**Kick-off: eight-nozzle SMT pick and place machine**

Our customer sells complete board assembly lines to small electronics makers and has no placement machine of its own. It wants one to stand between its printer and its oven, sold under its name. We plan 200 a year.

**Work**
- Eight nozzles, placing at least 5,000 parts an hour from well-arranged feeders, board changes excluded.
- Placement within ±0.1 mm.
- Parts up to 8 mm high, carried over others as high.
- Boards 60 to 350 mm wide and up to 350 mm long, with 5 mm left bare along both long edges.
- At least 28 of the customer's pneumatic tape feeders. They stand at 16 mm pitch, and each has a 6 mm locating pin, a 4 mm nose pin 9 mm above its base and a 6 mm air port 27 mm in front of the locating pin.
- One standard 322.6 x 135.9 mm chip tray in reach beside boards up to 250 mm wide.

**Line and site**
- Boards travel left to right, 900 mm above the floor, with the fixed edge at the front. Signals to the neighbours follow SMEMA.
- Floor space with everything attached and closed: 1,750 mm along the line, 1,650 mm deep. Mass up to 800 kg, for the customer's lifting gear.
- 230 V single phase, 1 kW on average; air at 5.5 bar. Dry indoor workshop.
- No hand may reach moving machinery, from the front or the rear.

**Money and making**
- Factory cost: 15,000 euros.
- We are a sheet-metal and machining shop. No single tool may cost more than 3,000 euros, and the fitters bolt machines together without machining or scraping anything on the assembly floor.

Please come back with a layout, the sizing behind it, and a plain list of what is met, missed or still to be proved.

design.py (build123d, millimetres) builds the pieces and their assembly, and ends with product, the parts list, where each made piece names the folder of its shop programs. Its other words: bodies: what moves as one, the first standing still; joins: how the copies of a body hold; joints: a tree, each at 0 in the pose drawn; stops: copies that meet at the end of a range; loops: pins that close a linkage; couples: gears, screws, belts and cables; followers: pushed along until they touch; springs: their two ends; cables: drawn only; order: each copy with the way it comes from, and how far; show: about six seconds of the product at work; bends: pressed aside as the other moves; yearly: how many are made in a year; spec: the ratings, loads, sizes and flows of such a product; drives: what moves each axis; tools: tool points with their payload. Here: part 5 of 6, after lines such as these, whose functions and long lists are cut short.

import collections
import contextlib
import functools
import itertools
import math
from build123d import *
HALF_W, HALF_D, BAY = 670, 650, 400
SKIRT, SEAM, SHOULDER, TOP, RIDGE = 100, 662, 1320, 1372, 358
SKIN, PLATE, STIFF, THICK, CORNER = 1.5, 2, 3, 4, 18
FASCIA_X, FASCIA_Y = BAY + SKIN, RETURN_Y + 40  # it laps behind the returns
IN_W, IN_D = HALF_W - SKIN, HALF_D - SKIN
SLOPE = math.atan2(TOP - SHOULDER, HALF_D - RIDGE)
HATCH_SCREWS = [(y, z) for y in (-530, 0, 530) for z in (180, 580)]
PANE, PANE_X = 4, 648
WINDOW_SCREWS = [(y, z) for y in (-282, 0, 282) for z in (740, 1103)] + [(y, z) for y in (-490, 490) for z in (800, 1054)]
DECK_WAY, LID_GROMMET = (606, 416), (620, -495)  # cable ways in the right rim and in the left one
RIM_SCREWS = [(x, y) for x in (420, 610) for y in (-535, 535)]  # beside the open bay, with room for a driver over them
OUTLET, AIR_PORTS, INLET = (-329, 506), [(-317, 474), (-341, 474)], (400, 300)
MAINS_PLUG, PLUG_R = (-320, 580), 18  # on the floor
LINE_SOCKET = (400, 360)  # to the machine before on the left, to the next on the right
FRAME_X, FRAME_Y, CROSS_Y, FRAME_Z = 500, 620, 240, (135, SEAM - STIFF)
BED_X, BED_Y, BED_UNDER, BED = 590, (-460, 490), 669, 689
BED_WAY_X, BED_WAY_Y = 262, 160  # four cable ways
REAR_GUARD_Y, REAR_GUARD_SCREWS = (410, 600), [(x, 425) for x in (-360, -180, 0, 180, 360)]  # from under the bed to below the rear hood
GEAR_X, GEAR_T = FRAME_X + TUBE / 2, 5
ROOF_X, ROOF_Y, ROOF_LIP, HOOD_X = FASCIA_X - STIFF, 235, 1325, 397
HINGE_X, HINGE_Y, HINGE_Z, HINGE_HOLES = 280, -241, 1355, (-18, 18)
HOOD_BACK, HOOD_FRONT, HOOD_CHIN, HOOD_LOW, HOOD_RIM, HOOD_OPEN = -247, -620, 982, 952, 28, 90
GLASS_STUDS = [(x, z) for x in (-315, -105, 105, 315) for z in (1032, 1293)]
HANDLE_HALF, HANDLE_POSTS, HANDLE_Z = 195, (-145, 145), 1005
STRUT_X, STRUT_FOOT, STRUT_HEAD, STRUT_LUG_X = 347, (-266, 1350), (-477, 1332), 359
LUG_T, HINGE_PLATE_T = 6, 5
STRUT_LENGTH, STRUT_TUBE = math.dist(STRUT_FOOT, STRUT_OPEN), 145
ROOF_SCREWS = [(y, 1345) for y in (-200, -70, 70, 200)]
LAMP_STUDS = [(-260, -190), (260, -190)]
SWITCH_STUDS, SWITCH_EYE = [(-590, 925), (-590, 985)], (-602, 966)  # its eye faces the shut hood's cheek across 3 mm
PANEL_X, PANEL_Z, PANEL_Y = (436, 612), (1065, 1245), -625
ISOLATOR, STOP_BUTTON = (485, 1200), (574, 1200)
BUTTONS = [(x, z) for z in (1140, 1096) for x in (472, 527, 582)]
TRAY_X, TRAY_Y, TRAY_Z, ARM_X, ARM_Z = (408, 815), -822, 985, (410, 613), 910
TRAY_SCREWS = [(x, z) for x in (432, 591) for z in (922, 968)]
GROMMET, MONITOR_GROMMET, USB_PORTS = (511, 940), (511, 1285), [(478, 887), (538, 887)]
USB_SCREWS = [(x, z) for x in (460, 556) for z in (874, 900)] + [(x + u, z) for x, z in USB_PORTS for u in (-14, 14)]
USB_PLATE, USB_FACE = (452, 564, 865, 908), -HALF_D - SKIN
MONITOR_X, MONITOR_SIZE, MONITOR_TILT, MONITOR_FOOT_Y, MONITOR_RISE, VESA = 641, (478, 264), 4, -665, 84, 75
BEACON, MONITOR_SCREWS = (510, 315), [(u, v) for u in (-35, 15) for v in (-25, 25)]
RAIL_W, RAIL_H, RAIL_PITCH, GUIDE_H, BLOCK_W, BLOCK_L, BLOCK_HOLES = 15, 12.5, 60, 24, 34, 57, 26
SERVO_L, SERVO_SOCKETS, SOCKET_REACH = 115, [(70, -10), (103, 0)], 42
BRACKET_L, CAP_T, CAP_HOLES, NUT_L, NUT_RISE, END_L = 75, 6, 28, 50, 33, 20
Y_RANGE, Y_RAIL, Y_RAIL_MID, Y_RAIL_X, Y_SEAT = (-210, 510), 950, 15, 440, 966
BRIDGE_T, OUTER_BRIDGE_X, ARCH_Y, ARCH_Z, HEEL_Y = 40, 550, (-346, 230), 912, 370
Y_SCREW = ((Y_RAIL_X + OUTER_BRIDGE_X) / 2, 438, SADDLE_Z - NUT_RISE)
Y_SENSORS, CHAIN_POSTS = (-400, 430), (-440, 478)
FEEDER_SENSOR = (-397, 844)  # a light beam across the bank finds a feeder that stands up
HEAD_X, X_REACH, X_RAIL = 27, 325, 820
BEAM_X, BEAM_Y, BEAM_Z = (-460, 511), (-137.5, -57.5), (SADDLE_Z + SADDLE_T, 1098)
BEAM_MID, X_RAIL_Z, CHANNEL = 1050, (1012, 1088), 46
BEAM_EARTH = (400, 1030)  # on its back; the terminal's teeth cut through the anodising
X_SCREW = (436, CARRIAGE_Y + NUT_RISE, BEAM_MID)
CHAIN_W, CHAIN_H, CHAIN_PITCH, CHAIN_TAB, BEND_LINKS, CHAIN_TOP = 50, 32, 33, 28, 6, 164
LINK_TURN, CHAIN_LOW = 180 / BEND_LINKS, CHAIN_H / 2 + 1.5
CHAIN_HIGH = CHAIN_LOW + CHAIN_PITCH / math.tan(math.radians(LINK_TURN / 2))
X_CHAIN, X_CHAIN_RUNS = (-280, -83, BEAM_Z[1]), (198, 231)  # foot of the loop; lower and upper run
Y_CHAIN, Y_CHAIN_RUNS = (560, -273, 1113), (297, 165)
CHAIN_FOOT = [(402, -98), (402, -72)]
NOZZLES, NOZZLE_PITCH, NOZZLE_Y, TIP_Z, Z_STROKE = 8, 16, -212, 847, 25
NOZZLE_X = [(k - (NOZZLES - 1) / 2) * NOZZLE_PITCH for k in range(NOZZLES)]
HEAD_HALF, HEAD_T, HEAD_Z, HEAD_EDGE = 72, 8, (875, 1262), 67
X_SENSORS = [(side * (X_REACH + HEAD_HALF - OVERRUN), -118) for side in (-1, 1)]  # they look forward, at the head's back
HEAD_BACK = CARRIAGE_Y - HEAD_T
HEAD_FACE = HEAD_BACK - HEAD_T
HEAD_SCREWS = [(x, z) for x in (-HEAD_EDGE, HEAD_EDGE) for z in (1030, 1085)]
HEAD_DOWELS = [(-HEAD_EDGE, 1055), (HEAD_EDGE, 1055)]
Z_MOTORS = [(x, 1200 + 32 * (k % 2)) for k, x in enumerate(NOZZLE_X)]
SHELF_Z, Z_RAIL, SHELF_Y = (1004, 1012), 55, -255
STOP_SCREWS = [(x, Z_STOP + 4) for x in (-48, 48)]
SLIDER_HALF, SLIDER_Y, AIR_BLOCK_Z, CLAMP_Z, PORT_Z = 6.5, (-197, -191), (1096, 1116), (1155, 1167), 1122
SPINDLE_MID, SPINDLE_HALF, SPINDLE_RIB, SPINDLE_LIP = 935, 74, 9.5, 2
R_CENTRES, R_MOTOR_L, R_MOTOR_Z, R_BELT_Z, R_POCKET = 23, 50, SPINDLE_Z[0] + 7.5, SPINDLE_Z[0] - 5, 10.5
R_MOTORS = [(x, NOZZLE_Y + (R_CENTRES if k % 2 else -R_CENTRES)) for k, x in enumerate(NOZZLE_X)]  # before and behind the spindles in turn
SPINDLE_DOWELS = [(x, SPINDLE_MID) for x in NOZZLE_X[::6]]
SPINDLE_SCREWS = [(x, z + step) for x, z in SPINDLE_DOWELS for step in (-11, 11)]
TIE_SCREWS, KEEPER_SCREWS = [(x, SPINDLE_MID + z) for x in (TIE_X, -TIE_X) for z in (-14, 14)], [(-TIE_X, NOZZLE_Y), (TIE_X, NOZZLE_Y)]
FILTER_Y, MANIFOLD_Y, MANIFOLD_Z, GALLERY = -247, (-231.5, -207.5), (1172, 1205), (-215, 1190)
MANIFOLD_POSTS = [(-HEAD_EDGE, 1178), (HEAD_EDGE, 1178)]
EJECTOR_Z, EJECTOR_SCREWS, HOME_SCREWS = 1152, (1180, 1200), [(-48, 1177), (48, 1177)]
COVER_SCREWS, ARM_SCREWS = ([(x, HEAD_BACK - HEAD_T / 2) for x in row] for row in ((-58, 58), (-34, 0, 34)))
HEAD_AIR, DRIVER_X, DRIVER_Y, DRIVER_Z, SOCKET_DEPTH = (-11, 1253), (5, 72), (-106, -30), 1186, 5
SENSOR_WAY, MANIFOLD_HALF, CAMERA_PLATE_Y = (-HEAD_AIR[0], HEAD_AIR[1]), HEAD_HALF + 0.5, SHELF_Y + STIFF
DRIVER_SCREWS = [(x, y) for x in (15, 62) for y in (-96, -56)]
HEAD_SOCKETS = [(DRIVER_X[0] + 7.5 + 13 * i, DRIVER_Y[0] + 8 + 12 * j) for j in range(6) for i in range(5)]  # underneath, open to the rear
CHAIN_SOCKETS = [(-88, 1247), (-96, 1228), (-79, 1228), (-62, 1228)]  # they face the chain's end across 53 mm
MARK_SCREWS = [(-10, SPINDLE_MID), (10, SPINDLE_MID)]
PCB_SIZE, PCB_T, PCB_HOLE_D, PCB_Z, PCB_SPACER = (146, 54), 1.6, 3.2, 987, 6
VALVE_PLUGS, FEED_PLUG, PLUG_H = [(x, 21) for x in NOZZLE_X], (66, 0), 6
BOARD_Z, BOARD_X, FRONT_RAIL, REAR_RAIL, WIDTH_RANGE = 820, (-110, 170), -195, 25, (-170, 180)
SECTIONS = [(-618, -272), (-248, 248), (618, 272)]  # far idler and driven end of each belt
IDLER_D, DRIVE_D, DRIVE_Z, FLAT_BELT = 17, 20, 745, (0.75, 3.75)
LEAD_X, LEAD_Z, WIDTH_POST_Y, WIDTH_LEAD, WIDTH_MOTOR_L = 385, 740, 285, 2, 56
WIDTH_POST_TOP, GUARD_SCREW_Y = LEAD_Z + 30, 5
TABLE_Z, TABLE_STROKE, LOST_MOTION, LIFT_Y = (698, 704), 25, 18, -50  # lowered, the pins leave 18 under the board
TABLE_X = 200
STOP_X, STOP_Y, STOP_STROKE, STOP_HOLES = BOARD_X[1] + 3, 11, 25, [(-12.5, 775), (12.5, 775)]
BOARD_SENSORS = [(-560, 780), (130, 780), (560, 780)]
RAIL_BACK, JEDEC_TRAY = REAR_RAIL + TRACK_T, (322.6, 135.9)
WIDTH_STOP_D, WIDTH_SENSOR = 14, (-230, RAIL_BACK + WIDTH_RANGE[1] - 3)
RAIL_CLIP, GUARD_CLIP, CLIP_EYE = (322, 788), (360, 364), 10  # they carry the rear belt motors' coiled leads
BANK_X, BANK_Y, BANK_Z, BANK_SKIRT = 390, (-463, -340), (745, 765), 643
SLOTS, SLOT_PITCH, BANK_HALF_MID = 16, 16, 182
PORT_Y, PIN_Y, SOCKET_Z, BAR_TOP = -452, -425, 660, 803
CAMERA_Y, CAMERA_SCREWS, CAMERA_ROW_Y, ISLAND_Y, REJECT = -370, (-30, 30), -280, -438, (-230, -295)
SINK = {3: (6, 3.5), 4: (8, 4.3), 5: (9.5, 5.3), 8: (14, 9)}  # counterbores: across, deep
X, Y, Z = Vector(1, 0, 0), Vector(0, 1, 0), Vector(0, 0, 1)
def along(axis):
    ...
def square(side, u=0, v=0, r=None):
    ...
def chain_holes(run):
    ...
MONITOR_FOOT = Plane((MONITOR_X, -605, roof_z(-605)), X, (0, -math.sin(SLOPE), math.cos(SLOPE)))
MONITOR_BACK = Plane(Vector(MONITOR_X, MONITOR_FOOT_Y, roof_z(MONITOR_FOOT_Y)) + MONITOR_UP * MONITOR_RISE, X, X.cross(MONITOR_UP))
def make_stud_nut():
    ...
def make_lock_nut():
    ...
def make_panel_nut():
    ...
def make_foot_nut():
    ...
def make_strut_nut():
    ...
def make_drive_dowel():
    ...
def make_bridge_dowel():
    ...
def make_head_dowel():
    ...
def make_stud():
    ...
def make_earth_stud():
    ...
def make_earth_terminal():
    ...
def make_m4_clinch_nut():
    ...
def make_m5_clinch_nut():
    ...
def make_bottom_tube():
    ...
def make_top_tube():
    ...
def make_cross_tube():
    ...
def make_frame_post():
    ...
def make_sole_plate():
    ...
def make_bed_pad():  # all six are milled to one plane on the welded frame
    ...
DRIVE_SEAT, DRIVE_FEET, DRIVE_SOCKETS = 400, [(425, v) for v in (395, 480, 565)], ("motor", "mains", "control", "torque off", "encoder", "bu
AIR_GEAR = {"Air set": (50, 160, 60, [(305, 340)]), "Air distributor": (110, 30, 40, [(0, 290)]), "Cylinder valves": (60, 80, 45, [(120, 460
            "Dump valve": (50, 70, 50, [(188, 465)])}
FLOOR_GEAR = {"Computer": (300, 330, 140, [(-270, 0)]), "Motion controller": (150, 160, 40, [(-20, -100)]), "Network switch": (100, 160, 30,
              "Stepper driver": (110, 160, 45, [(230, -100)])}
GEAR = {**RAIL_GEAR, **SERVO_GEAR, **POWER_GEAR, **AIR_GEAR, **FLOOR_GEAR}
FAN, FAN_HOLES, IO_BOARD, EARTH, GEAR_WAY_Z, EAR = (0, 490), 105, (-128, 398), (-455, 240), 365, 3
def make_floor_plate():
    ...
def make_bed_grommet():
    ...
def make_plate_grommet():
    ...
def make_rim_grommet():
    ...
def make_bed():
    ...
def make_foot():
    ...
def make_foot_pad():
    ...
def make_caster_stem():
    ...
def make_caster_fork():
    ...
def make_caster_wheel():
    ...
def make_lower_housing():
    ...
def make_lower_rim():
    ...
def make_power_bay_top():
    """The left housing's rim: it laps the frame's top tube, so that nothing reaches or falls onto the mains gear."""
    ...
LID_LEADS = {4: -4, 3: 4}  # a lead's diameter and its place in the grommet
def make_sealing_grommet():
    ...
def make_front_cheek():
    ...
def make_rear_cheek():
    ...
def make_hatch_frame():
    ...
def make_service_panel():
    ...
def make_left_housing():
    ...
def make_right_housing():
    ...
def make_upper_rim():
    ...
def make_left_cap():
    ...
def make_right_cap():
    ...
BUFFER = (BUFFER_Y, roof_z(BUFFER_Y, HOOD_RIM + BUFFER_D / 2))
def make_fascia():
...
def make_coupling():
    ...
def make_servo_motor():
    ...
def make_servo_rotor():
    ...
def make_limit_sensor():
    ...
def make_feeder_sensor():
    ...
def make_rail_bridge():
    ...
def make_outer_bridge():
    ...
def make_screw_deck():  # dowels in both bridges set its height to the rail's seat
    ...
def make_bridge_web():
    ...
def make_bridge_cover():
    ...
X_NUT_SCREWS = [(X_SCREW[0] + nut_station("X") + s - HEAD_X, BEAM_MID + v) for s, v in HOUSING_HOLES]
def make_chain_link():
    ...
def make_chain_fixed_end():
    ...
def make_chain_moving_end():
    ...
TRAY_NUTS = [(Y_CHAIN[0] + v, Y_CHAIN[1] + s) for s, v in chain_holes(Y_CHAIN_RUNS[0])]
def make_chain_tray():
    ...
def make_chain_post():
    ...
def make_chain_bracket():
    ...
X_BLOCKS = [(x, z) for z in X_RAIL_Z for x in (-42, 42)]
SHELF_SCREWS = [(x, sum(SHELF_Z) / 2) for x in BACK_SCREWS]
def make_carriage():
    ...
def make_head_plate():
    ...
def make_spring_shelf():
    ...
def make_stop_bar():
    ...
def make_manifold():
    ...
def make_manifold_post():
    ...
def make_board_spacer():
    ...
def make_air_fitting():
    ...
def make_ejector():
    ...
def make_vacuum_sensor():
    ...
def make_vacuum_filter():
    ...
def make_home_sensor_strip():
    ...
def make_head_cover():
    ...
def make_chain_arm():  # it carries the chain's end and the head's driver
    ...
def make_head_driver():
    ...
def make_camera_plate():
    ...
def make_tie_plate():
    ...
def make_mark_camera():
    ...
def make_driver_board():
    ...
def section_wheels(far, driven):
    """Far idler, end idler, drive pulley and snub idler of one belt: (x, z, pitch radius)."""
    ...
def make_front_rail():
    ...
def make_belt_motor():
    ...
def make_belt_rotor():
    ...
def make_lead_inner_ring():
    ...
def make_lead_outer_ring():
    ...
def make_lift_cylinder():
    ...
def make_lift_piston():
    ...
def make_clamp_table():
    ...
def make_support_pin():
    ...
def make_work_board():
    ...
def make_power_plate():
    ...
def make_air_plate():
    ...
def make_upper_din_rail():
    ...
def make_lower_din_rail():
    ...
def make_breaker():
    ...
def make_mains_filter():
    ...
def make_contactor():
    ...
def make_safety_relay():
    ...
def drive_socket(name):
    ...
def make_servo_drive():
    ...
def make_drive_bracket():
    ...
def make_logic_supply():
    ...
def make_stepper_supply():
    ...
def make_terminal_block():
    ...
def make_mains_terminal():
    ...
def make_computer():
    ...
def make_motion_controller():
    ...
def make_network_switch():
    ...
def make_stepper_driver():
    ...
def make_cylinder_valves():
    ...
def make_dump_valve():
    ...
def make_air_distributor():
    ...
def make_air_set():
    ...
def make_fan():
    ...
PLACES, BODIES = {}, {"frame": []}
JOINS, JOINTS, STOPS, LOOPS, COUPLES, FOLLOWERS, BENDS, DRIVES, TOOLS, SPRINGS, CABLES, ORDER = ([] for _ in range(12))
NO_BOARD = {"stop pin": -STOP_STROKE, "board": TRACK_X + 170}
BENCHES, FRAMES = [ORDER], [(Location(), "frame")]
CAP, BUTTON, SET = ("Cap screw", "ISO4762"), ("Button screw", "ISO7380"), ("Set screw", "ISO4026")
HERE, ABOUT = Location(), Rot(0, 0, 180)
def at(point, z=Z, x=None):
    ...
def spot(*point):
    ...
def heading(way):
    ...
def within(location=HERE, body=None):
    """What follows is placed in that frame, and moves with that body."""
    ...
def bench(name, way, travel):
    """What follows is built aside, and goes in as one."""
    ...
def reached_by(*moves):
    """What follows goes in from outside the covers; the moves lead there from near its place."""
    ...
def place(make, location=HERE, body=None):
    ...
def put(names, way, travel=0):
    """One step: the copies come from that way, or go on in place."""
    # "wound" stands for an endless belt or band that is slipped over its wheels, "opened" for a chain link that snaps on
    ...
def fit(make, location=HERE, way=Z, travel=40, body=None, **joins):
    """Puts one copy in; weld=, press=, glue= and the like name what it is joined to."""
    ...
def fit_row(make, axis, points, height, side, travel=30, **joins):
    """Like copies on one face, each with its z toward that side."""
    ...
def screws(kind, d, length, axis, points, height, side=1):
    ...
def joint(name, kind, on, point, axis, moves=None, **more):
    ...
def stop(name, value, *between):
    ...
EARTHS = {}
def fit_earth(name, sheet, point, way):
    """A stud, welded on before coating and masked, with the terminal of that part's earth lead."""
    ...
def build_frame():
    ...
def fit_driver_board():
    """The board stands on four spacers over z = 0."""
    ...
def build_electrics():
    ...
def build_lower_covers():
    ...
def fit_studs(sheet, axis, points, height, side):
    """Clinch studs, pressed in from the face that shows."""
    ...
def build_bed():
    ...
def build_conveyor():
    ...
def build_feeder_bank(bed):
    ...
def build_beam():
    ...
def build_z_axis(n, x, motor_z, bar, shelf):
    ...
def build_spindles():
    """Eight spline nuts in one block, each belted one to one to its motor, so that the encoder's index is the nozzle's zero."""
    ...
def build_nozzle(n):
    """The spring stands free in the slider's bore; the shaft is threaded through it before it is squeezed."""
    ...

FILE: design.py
def build_head():
    carriage = fit(make_carriage, HERE, -Y)
    screws(CAP, 4, 8, "y", [p for point in X_BLOCKS for p in square(BLOCK_HOLES, *point)], HEAD_BACK + SINK[4][1], -1)
    screws(CAP, 5, 12, "y", X_NUT_SCREWS, HEAD_BACK + SINK[5][1], -1)
    fit_row(make_head_dowel, "y", HEAD_DOWELS, HEAD_BACK + 6, -1, press=carriage)
    with bench("placement head", -Y, 200):
        plate = fit(make_head_plate)
        shelf, bar = fit(make_spring_shelf, HERE, -Y), fit(make_stop_bar, HERE, -Y)
        screws(CAP, 3, 12, "y", SHELF_SCREWS + STOP_SCREWS, HEAD_BACK - SINK[3][1])
        for k in sorted(range(NOZZLES), key=lambda k: k % 2):  # the lower motors first: the upper ones' belts pass their screws
            build_z_axis(k + 1, *Z_MOTORS[k], bar, shelf)
        fit_row(make_head_dowel, "y", SPINDLE_DOWELS, HEAD_BACK - 1, -1, press=plate)
        with bench("spindle block", -Y, 100):
            build_spindles()
        screws(CAP, 4, 16, "y", SPINDLE_SCREWS, HEAD_BACK)
        for n, x in enumerate(NOZZLE_X, 1):
            with within(Pos(x, NOZZLE_Y, 0)):
                build_nozzle(n)
        filters = [fit(make_vacuum_filter, Pos(x, FILTER_Y, 0)) for x in NOZZLE_X]
        fit_row(make_manifold_post, "y", MANIFOLD_POSTS, HEAD_FACE, -1)
        with bench("vacuum manifold", Z, 120):
            fit(make_manifold)
            for side in (-1, 1):
                screws(SET, 8, 8, "x", [GALLERY], side * MANIFOLD_HALF, side)  # the gallery's plugs, set in thread sealant
            fit(make_air_fitting, Pos(HEAD_AIR[0], GALLERY[0], MANIFOLD_Z[1]))
            fit(make_home_sensor_strip, HERE, Y)
            screws(CAP, 3, 10, "y", HOME_SCREWS, MANIFOLD_Y[1] + 4)
            for x, stem in zip(NOZZLE_X, filters):
                ejector = put([place(make_ejector, Pos(x, 0, 0)), place(make_vacuum_sensor, Pos(x, 0, 0))], -Y, 50)[0]
                JOINS.append([stem, ejector, "press"])  # held by the push-in fitting's collet
            screws(CAP, 3, 35, "y", [(x, z) for x in NOZZLE_X for z in EJECTOR_SCREWS], MANIFOLD_Y[0] - 30, -1)
        screws(CAP, 4, 30, "y", MANIFOLD_POSTS, MANIFOLD_Y[0], -1)
        with bench("mark camera", -Y, 40):
            fit(make_camera_plate)
            fit(make_mark_camera, Pos(0, SHELF_Y - 14.5, 0), -Y)
            screws(BUTTON, 3, 6, "y", MARK_SCREWS, CAMERA_PLATE_Y)
        for turn in (HERE, Pos(0, 0, 2 * SPINDLE_MID) * Rot(0, 180, 0)):
            fit(make_tie_plate, turn, -Y)
        screws(CAP, 3, 10, "y", TIE_SCREWS, SHELF_Y - 2, -1)
        with within(at((0, SHELF_Y, PCB_Z), -Y)):
            fit_driver_board()
        with bench("chain arm", Z, 110):
            fit(make_chain_arm)
            fit(make_head_driver, HERE, -Z)
            screws(BUTTON, 3, 10, "z", DRIVER_SCREWS, HEAD_Z[1] + STIFF)
        screws(BUTTON, 4, 12, "z", ARM_SCREWS, HEAD_Z[1] + STIFF)
        fit(make_head_cover, HERE, Z, 110)
        screws(BUTTON, 3, 8, "z", COVER_SCREWS, HEAD_Z[1] + PLATE)
    screws(CAP, 4, 16, "y", HEAD_SCREWS, HEAD_FACE, -1)


CHAINS = {"Y": (at(Y_CHAIN, Z, Y), Y_CHAIN_RUNS, "frame", "beam", THICK), "X": (Pos(X_CHAIN), X_CHAIN_RUNS, "beam", "head", STIFF)}
LINKS = {"X": [], "Y": []}


def link_turns(runs, travel=0):
    """How far each link of a cable chain is bent on the one before; the loop rolls on at half the axis's speed."""
    first = (runs[0] - travel / 2) / CHAIN_PITCH
    return [LINK_TURN * max(0, min(k + 1, first + BEND_LINKS) - max(k, first)) for k in range(sum(runs) // CHAIN_PITCH + BEND_LINKS - 1)]


def build_chains():
    fit_row(make_chain_post, "z", [(OUTER_BRIDGE_X, y) for y in CHAIN_POSTS], Y_SEAT, 1)
    with bench("chain tray", Z, 40):
        fit_row(make_m4_clinch_nut, "z", TRAY_NUTS, Y_CHAIN[2] - STIFF, -1, press=fit(make_chain_tray))
    screws(BUTTON, 6, 10, "z", [(OUTER_BRIDGE_X, y) for y in CHAIN_POSTS], Y_CHAIN[2])
    with within(body="beam"):
        fit(make_chain_bracket)
        screws(BUTTON, 5, 12, "z", CHAIN_FOOT, BEAM_Z[1] + THICK)
    for axis, (location, runs, fixed, moving, cover) in CHAINS.items():
        with within(location, fixed):
            pivot, carrier = at((runs[0], 0, CHAIN_LOW), -Z, -X), fixed
            fit(make_chain_fixed_end, pivot)
            screws(BUTTON, 4, 10 if axis == "Y" else 12, "z", chain_holes(runs[0]), CHAIN_LOW - CHAIN_H / 2 + 3)
            for k, turn in enumerate(link_turns(runs)):
                link = f"{axis} chain link {k + 1}"
                pivot *= Rot(0, turn, 0)
                fit(make_chain_link, pivot, "opened", body=link)
                joint(link, "hinge", carrier, pivot.position, Y, range=[-turn - 0.5, LINK_TURN - turn + 0.5], limp=True)
                LINKS[axis].append((link, location * pivot))
                pivot, carrier = pivot * Pos(CHAIN_PITCH, 0, 0), link
            LOOPS.append({"between": [carrier, moving], "at": spot(*pivot.position), "axis": heading(Y)})
            with within(body=moving):
                fit(make_chain_moving_end, pivot, "opened")
                screws(BUTTON, 4, 12, "z", chain_holes(runs[1]), CHAIN_TOP + cover)


def fit_console(shell):
    with bench("tray doubler", Y, 100):
        doubler = fit(make_tray_doubler, weld=shell)  # spot welds
        fit_row(make_m5_clinch_nut, "y", TRAY_SCREWS, THICK - IN_D, 1, press=doubler)
    with within(at((PANEL_MID[0], PANEL_Y + SKIN, PANEL_MID[1]), -Y)):
        fit(make_control_panel, HERE, -Z, 300, weld=shell)
    with within(at((0, PANEL_Y, 0), -Y)):
        for name, kind, point, case, knob, travel in (("isolator", "hinge", ISOLATOR, make_isolator, make_isolator_knob, -90),
                                                      ("stop button", "slide", STOP_BUTTON, make_stop_switch, make_stop_mushroom, -4)):
            unit = put([place(case, Pos(*point)), place(knob, Pos(*point), name)], Z, 90)
            joint(name, kind, "frame", (*point, 8), Z, range=[travel, 0], holds_by=unit)
        fit_row(make_ring_nut, "z", [ISOLATOR, STOP_BUTTON], -SKIN, -1, 60)
        fit(make_isolator_shroud, Pos(*ISOLATOR), -Z, 50, clamp="Isolator-1")
        fit_row(make_push_button, "z", BUTTONS, 0, 1, 60)
        fit_row(make_panel_nut, "z", BUTTONS, -SKIN, -1)
    fit_row(make_grommet, "y", [GROMMET, MONITOR_GROMMET], -HALF_D, -1, snap=shell)
    fit(make_usb_socket, HERE, Y)
    fit(make_port_plate, HERE, -Y)
    screws(BUTTON, 3, 10, "y", USB_SCREWS, USB_FACE, -1)
    with within(Pos(*BEACON, TOP)):
        put([place(make_beacon_post), place(make_beacon_lens)], Z, 30)
        screws(BUTTON, 4, 10, "z", square(34), -SKIN, -1)


HOODS = (("rear", ABOUT, 0), ("front", HERE, HOOD_OPEN))


def swung(angle):
    return Pos(0, HINGE_Y, TOP) * Rot(-angle, 0, 0) * Pos(0, -HINGE_Y, -TOP)


def build_upper_covers():
    buffers = []
    for side, turn, make_shell, make_cap in (("right", HERE, make_right_housing, make_right_cap), ("left", ABOUT, make_left_housing, make_left_cap)):
        with within(turn):
            with bench(f"{side} upper housing", Z, 700):
                shell = fit(make_shell)
                fit(make_upper_rim, HERE, -Z, weld=shell)
                reveal = [fit(make, HERE, -X, weld=shell) for make in (make_window_sill, make_window_reveal)]
                fit(make_window_frame, HERE, -X, weld=reveal)
                fascia = fit(make_fascia, weld=shell)
                ribs = [fit(make_housing_rib, Pos(0, end * STRUT_FOOT[0], 0), weld=[shell, fascia]) for end in (-1, 1)]
                for end, rib in zip((-1, 1), ribs):
                    fit(make_strut_lug, Pos(0, end * STRUT_FOOT[0], 0), -Z, 60, weld=[fascia, rib])
                fit_earth(f"{side} upper housing", shell, (IN_W, -340, 695), -X)
                if side == "right":
                    fit_earth("fascia", fascia, (FASCIA_X + THICK, 130, 1340), X)
                with bench(f"{side} cap", Z, 60):
                    cap = fit(make_cap, weld=[shell, fascia])
                    if side == "right":
                        with within(MONITOR_FOOT.location * Pos(0, 0, -SKIN)):
                            fit_row(make_m5_clinch_nut, "z", MONITOR_SCREWS, -THICK, -1, press=fit(make_monitor_doubler, HERE, -Z, weld=cap))
                if side == "right":
                    fit_console(shell)
                fit_studs(shell, "x", SWITCH_STUDS, BAY, 1)
                fit(make_hood_switch, HERE, X)
                fit_row(make_stud_nut, "x", SWITCH_STUDS, BAY + SKIN + 3, 1)
                spots = [BUFFER, (-BUFFER[0], BUFFER[1])]
                seats = [at((FASCIA_X, y, z), -X, (0, math.copysign(math.sin(SLOPE), y), math.cos(SLOPE))) for y, z in spots]
                buffers.append([fit(make_hood_buffer, seat, -X, 30) for seat in seats][0])
                screws(BUTTON, 4, 16, "x", spots, FASCIA_X - 12, -1)
            with reached_by(-X * 320):
                screws(BUTTON, 5, 8, "z", RIM_SCREWS, SEAM + STIFF)
            fit(make_side_window, HERE, X)
            screws(BUTTON, 4, 8, "x", WINDOW_SCREWS, PANE_X + PANE)
            with bench(f"{side} service panel", X, 40):
                fit_earth(f"{side} service panel", fit(make_service_panel), (IN_W, -500, 380), -X)
            screws(BUTTON, 4, 6, "x", HATCH_SCREWS, HALF_W)
    with bench("roof", Z, 80):
        roof = fit(make_roof)
        for turn, way in ((HERE, X), (ABOUT, -X)):
            fit(make_roof_end, turn, way, weld=roof)
        fit_earth("roof", roof, (340, 139, TOP - SKIN), -Z)
        fit_studs(roof, "z", LAMP_STUDS, TOP, -1)
        fit(make_work_lamp, HERE, -Z)
        fit_row(make_stud_nut, "z", LAMP_STUDS, TOP - SKIN - 2, -1)
        cheeks = []
        for end, turn, angle in HOODS:
            with within(turn):
                cheeks.append(build_hood(end, angle))
    for side in (-1, 1):
        with reached_by(-Z * 55, -Y * 800):
            screws(BUTTON, 4, 8, "x", ROOF_SCREWS, side * ROOF_X, -side)
    for (end, turn, angle), cheek, buffer in zip(HOODS, cheeks, buffers[::-1]):
        with within(turn):
            fit_struts(end, angle, cheek, buffer)
    fit(make_rear_guard, HERE, Y, 250)
    screws(BUTTON, 5, 8, "z", REAR_GUARD_SCREWS, BED_UNDER - SKIN, -1)
    with bench("keyboard tray", -Y, 40):
        arm = fit(make_tray_bracket)
        tray = fit(make_keyboard_tray, weld=arm)
    screws(BUTTON, 5, 10, "y", TRAY_SCREWS, -HALF_D - 2, -1)
    fit(make_keyboard, Pos(562, -748, TRAY_Z + STIFF), rests=tray)
    fit(make_mouse, Pos(772, -745, TRAY_Z + STIFF), rests=tray)
    fit(make_monitor_bracket)
    screws(BUTTON, 5, 12, MONITOR_FOOT, MONITOR_SCREWS, THICK)
    with within(MONITOR_BACK.location):
        put([place(make_monitor), place(make_monitor_screen)], Z, 40)
        screws(BUTTON, 4, 12, "z", square(VESA), -THICK, -1)


def build_hood(end, angle):
    """A hood that stands open by that angle, with its hinges."""
    hood, swing = f"{end} hood", swung(angle)
    fixings = [(x + u, HINGE_Z) for x in (-HINGE_X, HINGE_X) for u in HINGE_HOLES]
    for x in (-HINGE_X, HINGE_X):
        put([place(make_hinge_pin_leaf, Pos(x, 0, 0)), place(make_hinge_eye_leaf, swing * Pos(x, 0, 0), hood)], -Y, 30)
        fit(make_hinge_plate, Pos(x, SKIN - ROOF_Y, 0), -Z, 50)
    screws(BUTTON, 5, 12, "y", fixings, SKIN + HINGE_PLATE_T - ROOF_Y)
    with within(swing, hood):
        with bench(hood, (Z * 0.3 - Y).normalized(), 40):
            skin = fit(make_hood)
            for x, way in ((-HOOD_X, -X), (HOOD_X - STIFF, X)):
                cheek = fit(make_hood_cheek, Pos(x, 0, 0), way, weld=skin)
            for x in (-STRUT_LUG_X - THICK, STRUT_LUG_X):
                fit(make_hood_lug, Pos(x, 0, 0), -Z, weld=skin)
            fit_studs(skin, "y", GLASS_STUDS, HOOD_FRONT, 1)
            fit(make_hood_pane, HERE, Y)
            fit_row(make_stud_nut, "y", GLASS_STUDS, HOOD_FRONT + SKIN + PANE, 1)
            fit(make_handle, HERE, -Y)
            screws(BUTTON, 5, 12, "y", [(x, HANDLE_Z) for x in HANDLE_POSTS], HOOD_FRONT + SKIN)
        for x in (-HINGE_X, HINGE_X):
            fit(make_hinge_plate, Pos(x, HOOD_BACK - SKIN - HINGE_PLATE_T, 0), -Z)
        screws(BUTTON, 5, 12, "y", fixings, HOOD_BACK - SKIN - HINGE_PLATE_T, -1)
    return cheek


def fit_struts(end, angle, cheek, buffer):
    hood, swing = f"{end} hood", swung(angle)
    for side, hand in ((-1, "left"), (1, "right")):
        rod, tube_body = f"{end} {hand} strut rod", f"{end} {hand} strut tube"
        foot, head = Vector(side * STRUT_X, *STRUT_FOOT), (swing * Pos(side * STRUT_X, *STRUT_HEAD)).position
        line = (head - foot).normalized()
        out, ends = X * side, (("frame", foot, LUG_T), (hood, head, THICK))
        with reached_by(*([-Y * 100] if angle else [-Z * 55, Y * 1150])):
            strut = [place(make_strut_tube, at(head, -line, out), tube_body), place(make_strut_rod, at(foot, line, out), rod)]
            put(strut + [place(make_strut_ball, at(point, out), body) for body, point, _ in ends], -out, 17)
        with reached_by(*([-Y * 100] if angle else [-Y * 45 - Z * 8, -Z * 47, Y * 1200])):
            for body, point, lug in ends:
                fit(make_strut_nut, at(point + out * (STRUT_LUG_X + lug - STRUT_X), out), out, 13, body)
        joint(rod, "hinge", "frame", foot, X)
        joint(tube_body, "slide", rod, head - line * STRUT_TUBE, line, range=[round(STRUT_LENGTH - stroke - (head - foot).length, 2) for stroke in (60, 0)])
        LOOPS.append({"between": [tube_body, hood], "at": spot(*head), "axis": heading(X)})
    joint(hood, "hinge", "frame", (0, HINGE_Y, TOP), -X, range=[-angle, HOOD_OPEN - angle], holds_by=strut)  # gas holds it open, its weight shut
    stop(hood, -angle, cheek, buffer)
    stop(hood, HOOD_OPEN - angle, *strut)


def build_machine():
    build_frame()
    build_electrics()
    build_lower_covers()
    bed = build_bed()
    build_conveyor()
    build_feeder_bank(bed)
    with within(body="beam"):
        build_beam()
    with within(Pos(HEAD_X, 0, 0), "head"):
        build_head()
    build_chains()
    build_upper_covers()
    fit(make_mains_plug, at((*MAINS_PLUG, PLUG_R), Y), Y, 200)
    fit(make_work_board, Pos(0, FRONT_RAIL, BOARD_Z), -X, 900, "board")
    # The board only lies on the belts, which carry it along by friction, and both blades lift it
    joint("board", "slide", "front blade", (0, FRONT_RAIL, BOARD_Z), X, range=[0, NO_BOARD["board"]], after={"stop pin": -STOP_STROKE}, comes_out=True)



POWER, SIGNAL, AIR, GREEN = "black rubber", "#2b2c30 plastic", "#22303f plastic", "#9bb52a plastic"
LANES = collections.defaultdict(itertools.count)
WIRE_X, LANE_X = GEAR_X + 25, BAY + 30

to = dict  # moves along the axes, one after another


def wire(d, finish, *way):
    """A cable by its corners, which are rounded to five diameters where there is room. The way lists points, (x, y) at the same height, moves,
    the names of the bodies that carry what follows, and fixed [body, point, direction] in a chain."""
    body, corners = FRAMES[-1][1], []
    for item in way:
        if isinstance(item, str):
            body = item
        elif isinstance(item, dict):
            for axis, value in item.items():
                if abs(step := value - corners[-1][1].dot(along(axis))) > 0.01:
                    corners.append([body, corners[-1][1] + along(axis) * step, None])
        elif isinstance(item, tuple) and len(item) == 2:
            corners.append([body, Vector(*item, corners[-1][1].Z), None])
        else:
            corners.append(item if isinstance(item, list) else [body, Vector(item), None])
    legs = [b[1] - a[1] for a, b in zip(corners, corners[1:])]
    room = [leg.length * (0.95 if k in (0, len(legs) - 1) else 0.49) for k, leg in enumerate(legs)]
    through = [[*corners[0][:2], legs[0]]]
    for k, (body, point, fixed) in enumerate(corners[1:-1]):
        before, after = legs[k].normalized(), legs[k + 1].normalized()
        reach = min(5 * d * math.tan(math.radians(before.get_angle(after)) / 2), *room[k:k + 2])
        through += [[body, point, fixed or before]] if fixed or reach < 1 else [[body, point - before * reach, before], [body, point + after * reach, after]]
    through.append([*corners[-1][:2], legs[-1]])
    CABLES.append({"d": d, "finish": finish, "through": [[body, spot(*point), heading(way.normalized())] for body, point, way in through]})


def port(name, end, across=0, copy=0):
    """A terminal of a cased unit, at its upper or rear end (1) or at the other (-1)."""
    _, length, height, spots = GEAR[name]
    u, v = spots[copy][0] + across, spots[copy][1] + end * length / 2
    if name in FLOOR_GEAR:
        return Vector(u, v - 4 * end, FRAME_Z[0] + 0.7 * height)
    return Vector(WIRE_X, u, v) if name in AIR_GEAR else Vector(-WIRE_X, -u, v)


def io_plug(u, v):
    return Vector(GEAR_X + GEAR_T + PCB_SPACER + PCB_T + PLUG_H, IO_BOARD[0] + u, IO_BOARD[1] + v)


def into(point, order="yxz"):
    return {axis: point.dot(along(axis)) for axis in order}


def onto(point):
    return [(point.X, point.Y), point]


def power_way():
    """Across the base to the power plate's cable way."""
    k = next(LANES["power"])
    y, z = 4 * k - 40, GEAR_WAY_Z - 15 + 9 * (k % 4)
    return [to(y=y, x=-340), (-480, y, z)]


def to_power(point):
    return [*power_way(), to(x=-WIRE_X), into(point, "yz")]


def to_drive(copy, socket, outside=True):
    """To a socket on a servo drive's front, from outside the power bay or from its wiring duct."""
    _, _, depth, spots = GEAR["Servo drive"]
    x, y, z = -GEAR_X - GEAR_T - spots[copy][0], depth - DRIVE_SEAT, spots[copy][1] + drive_socket(socket)
    return [*([*power_way(), to(x=x)] if outside else []), (x, y + 50 + 9 * DRIVE_SOCKETS.index(socket)), to(z=z, y=y - SOCKET_DEPTH)]


def through_lid(d):
    """Where that lead passes the power bay's top."""
    return -LID_GROMMET[0] - LID_LEADS[d], -LID_GROMMET[1]


def to_air():
    """Through the air plate's cable way to the next outlet of the distributor."""
    point = port("Air distributor", 1, 12 * next(LANES["air"]) - 42)
    return [to(y=point.Y, x=490), to(z=GEAR_WAY_Z), into(point, "xz")]


def down(end, inward=True):
    """Down a cable way on the right of the bed, at its front (-1) or rear (1), and into the base."""
    k = next(LANES[end])
    return [(DECK_WAY[0] - 4 + 18 * (k // 8), end * (DECK_WAY[1] + 42 - 12 * (k % 8)), BED + 40), to(z=560 - 11 * k), *[to(x=LANE_X)] * inward]


def down_bed(x, y):
    return [to(x=x, y=y), to(z=560 - 6 * (next(LANES["bed"]) % 16))]


def jumper(d, finish, a, b, z):
    wire(d, finish, a, to(z=z), *onto(b))


def in_chain(axis, v, w):
    """Through the middle of every link, from the moving end to the fixed one."""
    return [[link, (pivot * Pos(CHAIN_PITCH / 2, v, w)).position, -pivot.x_axis.direction] for link, pivot in LINKS[axis][::-1]]


def wire_supplies():
    def terminal(k):
        return port("Terminal block", 1, 9 * k)

    def duct(k):
        return GEAR_WAY_Z - 17 + 3 * (7 * k % 11)
    wire(9, POWER, (*MAINS_PLUG, PLUG_R), to(y=INLET[0], z=INLET[1], x=-450), to(y=500, z=225), into(port("Mains terminal", -1, 6), "xyz"))
    for k, (d, a, b) in enumerate([
            (7, port("Breaker", -1, 8), port("Mains filter", -1, -12)), (7, port("Mains filter", -1, -22), terminal(-4)),
            (7, terminal(-8), port("Contactor", -1, -16, 1)), (7, port("Contactor", -1, -7, 1), port("Contactor", -1, -16)),
            (6, port("Contactor", -1, 9), port("Stepper supply", 1, 80)), (6, terminal(-2), port("Logic supply", 1, -60)),
            (6, port("Logic supply", 1, -30), terminal(10)), (4, terminal(6), port("Safety relay", -1, -20)),
            (4, port("Safety relay", -1, -16), port("Contactor", -1, 17)), (4, port("Safety relay", -1, -12), port("Contactor", -1, 17, 1)),
            (3, Vector(-WIRE_X, 40, FAN[1] - 60), terminal(8))]):
        jumper(d, POWER, a, b, duct(k))
    for copy in (0, 1):
        for k, (d, start, socket) in enumerate(((7, port("Contactor", -1, 8 * copy - 7), "mains"), (5, terminal(copy - 6), "control"),
                                                (4, port("Safety relay", -1, 4 * copy - 8), "torque off"))):
            wire(d, POWER, start, to(z=duct(3 * copy + k)), *to_drive(copy, socket, outside=False))
        wire(6, SIGNAL, port("Motion controller", -1, 10 * copy - 55), to(z=320), *to_drive(copy, "bus"))
    for d, start, end in ((7, port("Computer", 1, 130), terminal(-1)), (5, port("Motion controller", -1, -65), terminal(7)),
                          (7, port("Stepper driver", 1, -45), port("Stepper supply", 1, -60)), (4, port("Motion controller", -1, -5), port("Safety relay", -1, 13))):
        wire(d, POWER, start, to(z=320), *to_power(end))
    for k, (d, a, b) in enumerate([
            (6, port("Motion controller", 1, 65), port("Stepper driver", 1, -30)), (4, port("Motion controller", 1, 55), port("Network switch", -1, 40)),
            (6, port("Motion controller", 1, -65), port("Network switch", -1, -20)), (6, port("Computer", 1, 110), port("Network switch", 1, -40))]):
        jumper(d, SIGNAL, a, b, max(a.Z, b.Z) + 40 + 2 * k)
    wire(6, SIGNAL, io_plug(*FEED_PLUG), to(x=600, y=-20), to(z=GEAR_WAY_Z - 15, x=LANE_X), into(port("Motion controller", -1, -35)))
    wire(3, POWER, (WIRE_X - 10, -60, FAN[1]), to(y=-90, x=590), into(io_plug(*VALVE_PLUGS[0]), "yzx"))
    wire(4, POWER, port("Cylinder valves", 1), to(z=570, x=600), into(io_plug(*VALVE_PLUGS[1]), "yzx"))
    wire(4, POWER, port("Dump valve", -1, -20), to(z=GEAR_WAY_Z + 20, y=25, x=LANE_X), (LANE_X - 80, 90, 400), *to_power(port("Safety relay", -1, 18)))
    wire(8, AIR, (BAY + 16, *INLET), to(x=WIRE_X + 10, z=355, y=330))
    wire(3, SIGNAL, (WIRE_X + 25, 280, 372), to(y=30), to(x=LANE_X), into(port("Motion controller", -1, -15)))
    wire(8, AIR, (WIRE_X, 280, 355), to(y=200, z=290), to(y=55))
    wire(6, AIR, port("Air distributor", -1, 40), to(z=245), *onto(port("Dump valve", -1, 20) + X * 10))
    jumper(6, AIR, port("Dump valve", -1, -12), port("Cylinder valves", -1, 20), 395)
    for side in (-1, 1):
        wire(4, SIGNAL, (side * (BAY + 12), *LINE_SOCKET), to(x=side * 440), into(port("Motion controller", -1, 15 + 5 * side)))
        for k, (y, z) in enumerate(AIR_PORTS):
            wire(6, AIR, (side * (BAY + 16), y, z), to(x=side * (440 + 10 * k)), *to_air())


def wire_earths():
    """The hoods carry nothing electric, and are earthed through their hinges; the bed through its masked pads."""
    def bond(a, b, *way):
        wire(3, GREEN, *EARTHS[a], *way, *EARTHS[b][::-1])

    wire(3, GREEN, port("Mains terminal", -1, -8), to(z=260), *EARTHS["supply"][::-1])
    jumper(3, GREEN, port("Mains terminal", -1, 14), port("Terminal block", -1, -80), 260)
    bond("supply", "left frame")
    for side, hand, end in ((1, "right", "front"), (-1, "left", "rear")):
        bond(f"{hand} frame", f"{hand} lower housing")
        bond(f"{hand} frame", f"{hand} service panel", (side * 625, -side * 590, 220), to(z=380))  # with slack, to set the panel down
        way = (DECK_WAY[0] + 14, 30 - DECK_WAY[1]) if side > 0 else through_lid(3)
        bond(f"{hand} frame", f"{hand} upper housing", (*way, 250), to(z=695))
        bond(f"{end} frame", f"{end} knee panel")
        bond(f"{end} frame", f"{end} cover", (side * 300, -side * 235, 480), to(x=side * 230))
    bond("roof", "fascia", to(z=1305, x=EARTHS["fascia"][1].X))


def wire_covers():
    def console(d, finish, start, *way):
        wire(d, finish, start, *way[:-1], to(y=-530, z=800, x=620), *down(-1), *way[-1])
    back = PANEL_Y + 50
    console(7, POWER, (ISOLATOR[0] - 4, back, ISOLATOR[1]), to_power(port("Mains terminal", 1)))
    console(7, POWER, (ISOLATOR[0] + 4, back, ISOLATOR[1]), to_power(port("Breaker", -1, -8)))
    console(6, SIGNAL, (STOP_BUTTON[0], back, STOP_BUTTON[1]), to_power(port("Safety relay", -1, 2)))
    row = BUTTONS[:3] + BUTTONS[:2:-1]
    for (x, z), (u, v) in zip(row, row[1:]):
        wire(4, SIGNAL, (x + 3, PANEL_Y + 28, z), to(y=back), (u - 3, back, v), to(y=PANEL_Y + 28))
    console(6, SIGNAL, (row[-1][0] + 3, PANEL_Y + 28, row[-1][1]), [into(port("Motion controller", -1, -25))])
    console(4, SIGNAL, (row[0][0] - 3, PANEL_Y + 28, row[0][1]), to_power(port("Safety relay", -1, 5)))
    console(4, SIGNAL, (BAY + SKIN + 16, -581, 955), to(x=450), to_power(port("Safety relay", -1, 8)))
    wire(4, SIGNAL, (-BAY - SKIN - 16, 581, 955), to(x=-480), through_lid(4), to(z=560), into(port("Safety relay", 1)))
    console(5, SIGNAL, (545, 12 - IN_D, 880), [into(port("Computer", -1, 40))])
    plug = MONITOR_BACK.from_local_coords((GROMMET[0] - MONITOR_X, -70, 14))
    for side, end in ((-1, to_power(port("Terminal block", 1))), (1, [into(port("Computer", -1, 80))])):
        console(6, POWER, plug + X * 3.5 * side, to(z=MONITOR_GROMMET[1]), end)
    y = -672
    for side, way in ((-1, [(658, -688, TRAY_Z + 10), to(y=y, z=970), (608, y - 4, 895), (570, y - 10, 920)]),
                      (1, [(772, -692, TRAY_Z + 9), to(y=y, x=700), to(z=960), (676, y, 901), (671, y, 850), (643, y, 852), (600, y - 10, 898), (570, y - 16, 926)])):
        x = GROMMET[0] + 3 * side
        wire(3, POWER, *way, (x, y - 16, GROMMET[1]), to(y=-610, z=895), to(y=12 - IN_D))
    wire(4, POWER, (*BEACON, TOP), to(z=1315, y=540, x=615), to(z=800), *down(1, False), into(io_plug(*VALVE_PLUGS[2]), "yzx"))
    wire(4, POWER, (245, LAMP_STUDS[0][1], TOP - 15), to(x=330, y=180, z=1305), to(x=625, y=540), to(z=800), *down(1, False), into(io_plug(*VALVE_PLUGS[3]), "yzx"))


def wire_bed():
    front, rear = -BED_WAY_Y, BED_WAY_Y
    for k, (section, (u, v)) in enumerate(zip(SECTIONS, ((0, 3), (-2.6, -1.5), (2.6, -1.5)))):
        x = section_wheels(*section)[2][0]
        wire(5, POWER, (x, FRONT_RAIL - 40, DRIVE_Z - 21), to(z=BED + 12), *down_bed(x, front), *onto(port("Stepper driver", 1, 12 * k)))
        # Between the two clips the lead is coiled, and hangs clear of the bed at every width
        wire(5, POWER, "rear rail", (x, RAIL_BACK + CLIP_EYE + u, DRIVE_Z + 21), to(z=RAIL_CLIP[1] + v, x=GUARD_CLIP[0] - u),
             "frame", ["frame", Vector(GUARD_CLIP[0] - u, GUARD_CLIP[1], WIDTH_POST_TOP + SKIN + CLIP_EYE + v), Y], to(y=425),
             (300 - 10 * k, 425, BED + 5), *down_bed(300 - 10 * k, rear), *onto(port("Stepper driver", -1, 12 * k + 15)))
    wire(6, POWER, (28.2 - LEAD_X, WIDTH_POST_Y + 50, LEAD_Z), to(x=-300, z=BED + 5), *down_bed(-300, rear), into(port("Stepper driver", -1)))
    wire(4, SIGNAL, (WIDTH_SENSOR[0] - 15, WIDTH_SENSOR[1], BED + 6), *down_bed(-270, rear), into(port("Motion controller", 1, -58)))
    for k, ((x, z), way) in enumerate(zip(BOARD_SENSORS, (-265, 250, 270))):
        wire(3, SIGNAL, (x, FRONT_RAIL + 10, z - 7), to(z=734 if abs(x) < TABLE_X else 722), *down_bed(way, FRONT_RAIL + 10), into(port("Motion controller", 1, 8 * k - 50)))
    valves = [to(y=40, x=490), to(z=GEAR_WAY_Z + 15, x=WIRE_X)]
    for k, side in enumerate((-1, 1)):
        wire(4, AIR, (STOP_X + 16, FRONT_RAIL + 13, 777 + 10 * side), to(x=222 + 4 * side, z=570), *valves, into(port("Cylinder valves", -1, 8 * k - 24), "yz"))
        wire(6, AIR, (56, LIFT_Y, BED_UNDER - 32 + 10 * side), to(x=120 + 5 * side, z=550), *valves, into(port("Cylinder valves", -1, 8 * k - 4), "yz"))
    wire(6, SIGNAL, (70, CAMERA_ROW_Y, BED + 16), *down_bed(222, front), into(port("Network switch", 1, -20)))
    wire(6, SIGNAL, (14.5, CAMERA_Y, BED + 21), *down_bed(255, front), into(port("Network switch", 1, 0)))
    wire(3, SIGNAL, (70, CAMERA_ROW_Y + 10, BED + 16), *down_bed(215, front), into(port("Motion controller", -1, 30)))  # the cameras' triggers
    wire(3, SIGNAL, (14.5, CAMERA_Y + 8, BED + 21), *down_bed(247, front), into(port("Motion controller", -1, 36)))
    for side in (-1, 1):
        wire(3, SIGNAL, (side * (Y_RAIL_X - 26), FEEDER_SENSOR[0] + 15, FEEDER_SENSOR[1]), to(y=-360, z=BED + 6), to(y=-320), *down_bed(side * 309, front),
             into(port("Motion controller", -1, 50 + 4 * side)))
        wire(6, AIR, (side * 302, ISLAND_Y + 20, BED + 6), *down_bed(side * 302, front), *valves, into(port("Dump valve", -1, 4 + 4 * side), "yz"))
        wire(5, SIGNAL, (side * 293, ISLAND_Y + 20, BED + 6), *down_bed(side * 293, front), into(port("Motion controller", 1, 4 * side - 15)))
        wire(4, SIGNAL, (side * BANK_HALF_MID, BANK_Y[0] + 14, SOCKET_Z + 4.5), *down_bed(side * BANK_HALF_MID, front), into(port("Motion controller", 1, 4 * side + 5)))


def wire_gantry():
    x, y, z = Y_SCREW[0], Y_SCREW[1] + BRACKET_L, Y_SCREW[2]
    for d, (s, v), socket in zip((7, 6), SERVO_SOCKETS, ("motor", "encoder")):
        wire(d, POWER, (x - v, y + s, z - SOCKET_REACH), to(z=790), *down(1), *to_drive(0, socket))
    wire(4, SIGNAL, (OUTER_BRIDGE_X, Y_SENSORS[0] + 15, Y_SEAT + 3), to(y=Y_SENSORS[1] - 15))
    wire(4, SIGNAL, (OUTER_BRIDGE_X + 7, Y_SENSORS[1], Y_SEAT + 6), to(x=595, z=800), *down(1), into(port("Motion controller", 1, 20)))
    (left, y), (right, _) = X_SENSORS
    wire(4, SIGNAL, "beam", (left + 15, y - 3, BEAM_Z[1] + 3), to(x=right - 15))
    power, encoder = ([(X_SCREW[0] + BRACKET_L + s, X_SCREW[1] + SOCKET_REACH, BEAM_MID + v), to(y=BEAM_Y[1] + 7, x=460 + v)] for s, v in SERVO_SOCKETS)
    air = ["head", (HEAD_X + HEAD_AIR[0], GALLERY[0], MANIFOLD_Z[1] + 6), to(z=HEAD_AIR[1], y=X_CHAIN[1] - 14)]
    feeds = [["head", (HEAD_X + DRIVER_X[0] + SOCKET_DEPTH, *point), to(x=HEAD_X - 8)] for point in CHAIN_SOCKETS]
    # Each line: size, its place in the chains, where it starts on the head or the beam, and where it ends
    for d, finish, v, w, start, end in (
            (6, AIR, -14, 6, air, None),
            (9, POWER, -4, 6, feeds[0], to_power(port("Stepper supply", 1, -40))),
            (6, SIGNAL, -13, -6.5, feeds[1], [into(port("Motion controller", 1, 30))]),
            (6, SIGNAL, -5, -6.5, feeds[2], [into(port("Network switch", 1, 20))]),
            (5, POWER, 3, -6.5, feeds[3], [into(port("Motion controller", 1, 47))]),
            (7, POWER, 7, 4.5, power, to_drive(1, "motor")),
            (6, SIGNAL, 14.5, 4.5, encoder, to_drive(1, "encoder")),
            (3, GREEN, 17, -9, [(BEAM_EARTH[0] + 9, BEAM_Y[1] + 8, BEAM_EARTH[1]), to(y=-10, z=1090)], [into(EARTHS["right frame"][0])]),
            (4, SIGNAL, 11, -6.5, [(right - 15, y + 3, BEAM_Z[1] + 3), to(x=350, y=-15), to(x=450)], [into(port("Motion controller", 1, 40))])):
        low, high = X_CHAIN[2] + CHAIN_LOW - w, Y_CHAIN[2] + CHAIN_HIGH + w
        if start[0] == "head":
            start = [*start, (X_CHAIN[0] + X_CHAIN_RUNS[1] + CHAIN_TAB + 2, X_CHAIN[1] + v, X_CHAIN[2] + CHAIN_HIGH + w), *in_chain("X", v, w),
                     "beam", (320, X_CHAIN[1] + v, low), (440 + w, v - 30, low)]
        wire(d, finish, "beam", *start, (475 + w, v - 30, high - 20), (Y_CHAIN[0] - v, -5, high), *in_chain("Y", v, w),
             "frame", (Y_CHAIN[0] - v, 555 - w, Y_CHAIN[2] + CHAIN_LOW - w), to(z=810), *down(1, bool(end)), *(end or [to(y=42, z=GEAR_WAY_Z), *onto(port("Air distributor", 1, 42))]))


def wire_head():
    front, edge, behind = SHELF_Y - PCB_SPACER - PCB_T, HEAD_HALF + 6, DRIVER_Y[0] - 8

    def to_socket(k, across=0):
        x, y = HEAD_SOCKETS[k]
        return [(x + across, y), to(z=DRIVER_Z + SOCKET_DEPTH)]

    def round_the_edge(k, across=0):
        return [to(z=1146 + 3 * (k % 3), y=behind - 20), *to_socket(k, across)]
    for k, ((x, z), (_, y)) in enumerate(zip(Z_MOTORS, R_MOTORS)):
        wire(4, "#d9dcdc plastic", (x, FILTER_Y + 7, SHELF_Z[1] + 10), to(y=NOZZLE_Y - 13), f"slider {k + 1}", to(z=PORT_Z - 6))  # silicone: it bows
        for finish, across in ((POWER, -2), (SIGNAL, 2)):  # windings and encoder share a plug
            wire(2.5, finish, (x + across, HEAD_BACK + 45, z), to(y=behind, z=1158 + k), *to_socket(k, across))
            wire(2.5, finish, (x, y + k - 4 + across, R_MOTOR_Z + R_MOTOR_L), to(z=SHELF_Z[0] - 5 - 2 * k, x=edge), *round_the_edge(2 * NOZZLES + k, across))
        turn = math.tau * k / NOZZLES
        wire(2, SIGNAL, (x, FILTER_Y, MANIFOLD_Z[1]), to(z=MANIFOLD_Z[1] + 10),
             (SENSOR_WAY[0] + 3 * math.cos(turn), FILTER_Y, SENSOR_WAY[1] + 3 * math.sin(turn)), to(y=behind + 4, z=1168), *to_socket(NOZZLES + k))
        wire(2, POWER, (x + 5.5, FILTER_Y - 8, EJECTOR_Z), to(z=1045), (x, front - PLUG_H / 2, 1025), to(z=PCB_Z + VALVE_PLUGS[k][1] + 2))
    wire(5, SIGNAL, (FEED_PLUG[0] + 2, front - PLUG_H + 1, PCB_Z), to(x=edge + 6, y=-200), *round_the_edge(3 * NOZZLES))
    wire(5, SIGNAL, (14.5, SHELF_Y - 24, 929), to(x=32, z=970), to(x=edge + 12, y=-190), *round_the_edge(3 * NOZZLES + 1))
    wire(2.5, SIGNAL, (14.5, SHELF_Y - 24, 940), to(x=26, z=976), to(x=edge + 12, y=-196), *round_the_edge(3 * NOZZLES + 2))  # the camera's trigger
    wire(3, SIGNAL, (61, MANIFOLD_Y[1] + 2, 1172), (66, MANIFOLD_Y[1] + 2, 1160), to(z=1140), to(x=edge + 8, y=behind - 20), *to_socket(3 * NOZZLES + 3))


build_machine()
wire_supplies()
wire_earths()
wire_covers()
wire_bed()
wire_gantry()
with within(Pos(HEAD_X, 0, 0), "head"):
    wire_head()

if __name__ == "__main__":
    assembly = Compound(children=[
        *[p * make_floor_plate() for p in PLACES["Floor plate"]],  # Floor plate
        *[p * make_m4_clinch_nut() for p in PLACES["M4 clinch nut"]],  # M4 clinch nut
        *[p * make_bottom_tube() for p in PLACES["Bottom tube"]],  # Bottom tube
        *[p * make_cross_tube() for p in PLACES["Cross tube"]],  # Cross tube
        *[p * make_frame_post() for p in PLACES["Frame post"]],  # Frame post
        *[p * make_top_tube() for p in PLACES["Top tube"]],  # Top tube
        *[p * make_bed_pad() for p in PLACES["Bed pad"]],  # Bed pad
        *[p * make_sole_plate() for p in PLACES["Sole plate"]],  # Sole plate
        *[p * make_earth_stud() for p in PLACES["Earth stud"]],  # Earth stud
        *[p * make_earth_terminal() for p in PLACES["Earth terminal"]],  # Earth terminal
        *[p * make_stud_nut() for p in PLACES["Stud nut"]],  # Stud nut
        *[p * make_caster_stem() for p in PLACES["Caster stem"]],  # Caster stem
        *[p * make_caster_fork() for p in PLACES["Caster fork"]],  # Caster fork
        *[p * make_caster_wheel() for p in PLACES["Caster wheel"]],  # Caster wheel
        *[p * make_foot() for p in PLACES["Foot"]],  # Foot
        *[p * make_foot_pad() for p in PLACES["Foot pad"]],  # Foot pad
        *[p * make_foot_nut() for p in PLACES["Foot nut"]],  # Foot nut
        *[p * make_computer() for p in PLACES["Computer"]],  # Computer
        *[p * make_motion_controller() for p in PLACES["Motion controller"]],  # Motion controller
        *[p * make_network_switch() for p in PLACES["Network switch"]],  # Network switch
        *[p * make_stepper_driver() for p in PLACES["Stepper driver"]],  # Stepper driver
        *[p * make_power_plate() for p in PLACES["Power plate"]],  # Power plate
        *[p * make_stud() for p in PLACES["Stud"]],  # Stud
        *[p * make_upper_din_rail() for p in PLACES["Upper din rail"]],  # Upper din rail
        *[p * make_safety_relay() for p in PLACES["Safety relay"]],  # Safety relay
        *[p * make_contactor() for p in PLACES["Contactor"]],  # Contactor
        *[p * make_mains_filter() for p in PLACES["Mains filter"]],  # Mains filter
        *[p * make_breaker() for p in PLACES["Breaker"]],  # Breaker
        *[p * make_lower_din_rail() for p in PLACES["Lower din rail"]],  # Lower din rail
        *[p * make_terminal_block() for p in PLACES["Terminal block"]],  # Terminal block
        *[p * make_mains_terminal() for p in PLACES["Mains terminal"]],  # Mains terminal
        *[p * make_drive_bracket() for p in PLACES["Drive bracket"]],  # Drive bracket
        *[p * make_servo_drive() for p in PLACES["Servo drive"]],  # Servo drive
        *[p * make_plate_grommet() for p in PLACES["Plate grommet"]],  # Plate grommet
        *[p * make_logic_supply() for p in PLACES["Logic supply"]],  # Logic supply
        *[p * make_stepper_supply() for p in PLACES["Stepper supply"]],  # Stepper supply
        *[p * make_fan() for p in PLACES["Fan"]],  # Fan
        *[p * make_air_plate() for p in PLACES["Air plate"]],  # Air plate
        *[p * make_board_spacer() for p in PLACES["Board spacer"]],  # Board spacer
        *[p * make_driver_board() for p in PLACES["Driver board"]],  # Driver board
        *[p * make_air_set() for p in PLACES["Air set"]],  # Air set
        *[p * make_air_distributor() for p in PLACES["Air distributor"]],  # Air distributor
        *[p * make_cylinder_valves() for p in PLACES["Cylinder valves"]],  # Cylinder valves
        *[p * make_dump_valve() for p in PLACES["Dump valve"]],  # Dump valve
        *[p * make_knee_panel() for p in PLACES["Knee panel"]],  # Knee panel
        *[p * make_knee_frame() for p in PLACES["Knee frame"]],  # Knee frame
        *[p * make_knee_cover() for p in PLACES["Knee cover"]],  # Knee cover
        *[p * make_rear_cover() for p in PLACES["Rear cover"]],  # Rear cover
        *[p * make_lower_housing() for p in PLACES["Lower housing"]],  # Lower housing
        *[p * make_hatch_frame() for p in PLACES["Hatch frame"]],  # Hatch frame
        *[p * make_lower_rim() for p in PLACES["Lower rim"]],  # Lower rim
        *[p * make_m5_clinch_nut() for p in PLACES["M5 clinch nut"]],  # M5 clinch nut
        *[p * make_front_cheek() for p in PLACES["Front cheek"]],  # Front cheek
        *[p * make_rear_cheek() for p in PLACES["Rear cheek"]],  # Rear cheek
        *[p * make_oval_grommet() for p in PLACES["Oval grommet"]],  # Oval grommet
        *[p * make_air_outlet() for p in PLACES["Air outlet"]],  # Air outlet
        *[p * make_lock_nut() for p in PLACES["Lock nut"]],  # Lock nut
        *[p * make_air_inlet() for p in PLACES["Air inlet"]],  # Air inlet
        *[p * make_line_socket() for p in PLACES["Line socket"]],  # Line socket
        *[p * make_panel_nut() for p in PLACES["Panel nut"]],  # Panel nut
        *[p * make_rim_grommet() for p in PLACES["Rim grommet"]],  # Rim grommet
        *[p * make_power_bay_top() for p in PLACES["Power bay top"]],  # Power bay top
        *[p * make_mains_gland() for p in PLACES["Mains gland"]],  # Mains gland
        *[p * make_sealing_grommet() for p in PLACES["Sealing grommet"]],  # Sealing grommet
        *[p * make_bed() for p in PLACES["Bed"]],  # Bed
        *[p * make_bed_grommet() for p in PLACES["Bed grommet"]],  # Bed grommet
        *[p * make_bridge_dowel() for p in PLACES["Bridge dowel"]],  # Bridge dowel
        *[p * make_rail_bridge() for p in PLACES["Rail bridge"]],  # Rail bridge
        *[p * make_screw_deck() for p in PLACES["Screw deck"]],  # Screw deck
        *[p * make_drive_dowel() for p in PLACES["Drive dowel"]],  # Drive dowel
        *[p * make_bridge_web() for p in PLACES["Bridge web"]],  # Bridge web
        *[p * make_outer_bridge() for p in PLACES["Outer bridge"]],  # Outer bridge
        *[p * make_lift_cylinder() for p in PLACES["Lift cylinder"]],  # Lift cylinder
        *[p * make_lift_piston() for p in PLACES["Lift piston"]],  # Lift piston
        *[p * make_y_rail() for p in PLACES["Y rail"]],  # Y rail
        *[p * make_guide_block() for p in PLACES["Guide block"]],  # Guide block
        *[p * make_motor_bracket() for p in PLACES["Motor bracket"]],  # Motor bracket
        *[p * make_thrust_inner_ring() for p in PLACES["Thrust inner ring"]],  # Thrust inner ring
        *[p * make_thrust_outer_ring() for p in PLACES["Thrust outer ring"]],  # Thrust outer ring
        *[p * make_bearing_cap() for p in PLACES["Bearing cap"]],  # Bearing cap
        *[p * make_bumper() for p in PLACES["Bumper"]],  # Bumper
        *[p * make_y_bumper() for p in PLACES["Y bumper"]],  # Y bumper
        *[p * make_y_ball_screw() for p in PLACES["Y ball screw"]],  # Y ball screw
        *[p * make_ball_nut() for p in PLACES["Ball nut"]],  # Ball nut
        *[p * make_bearing_nut() for p in PLACES["Bearing nut"]],  # Bearing nut
        *[p * make_coupling() for p in PLACES["Coupling"]],  # Coupling
        *[p * make_servo_motor() for p in PLACES["Servo motor"]],  # Servo motor
        *[p * make_servo_rotor() for p in PLACES["Servo rotor"]],  # Servo rotor
        *[p * make_nut_housing() for p in PLACES["Nut housing"]],  # Nut housing
        *[p * make_end_block() for p in PLACES["End block"]],  # End block
        *[p * make_end_inner_ring() for p in PLACES["End inner ring"]],  # End inner ring
        *[p * make_end_outer_ring() for p in PLACES["End outer ring"]],  # End outer ring
        *[p * make_bridge_cover() for p in PLACES["Bridge cover"]],  # Bridge cover
        *[p * make_limit_sensor() for p in PLACES["Limit sensor"]],  # Limit sensor
        *[p * make_feeder_sensor() for p in PLACES["Feeder sensor"]],  # Feeder sensor
        *[p * make_clamp_table() for p in PLACES["Clamp table"]],  # Clamp table
        *[p * make_support_pin() for p in PLACES["Support pin"]],  # Support pin
        *[p * make_width_rail() for p in PLACES["Width rail"]],  # Width rail
        *[p * make_front_rail() for p in PLACES["Front rail"]],  # Front rail
        *[p * make_lead_inner_ring() for p in PLACES["Lead inner ring"]],  # Lead inner ring
        *[p * make_lead_outer_ring() for p in PLACES["Lead outer ring"]],  # Lead outer ring
        *[p * make_belt_motor() for p in PLACES["Belt motor"]],  # Belt motor
        *[p * make_belt_rotor() for p in PLACES["Belt rotor"]],  # Belt rotor
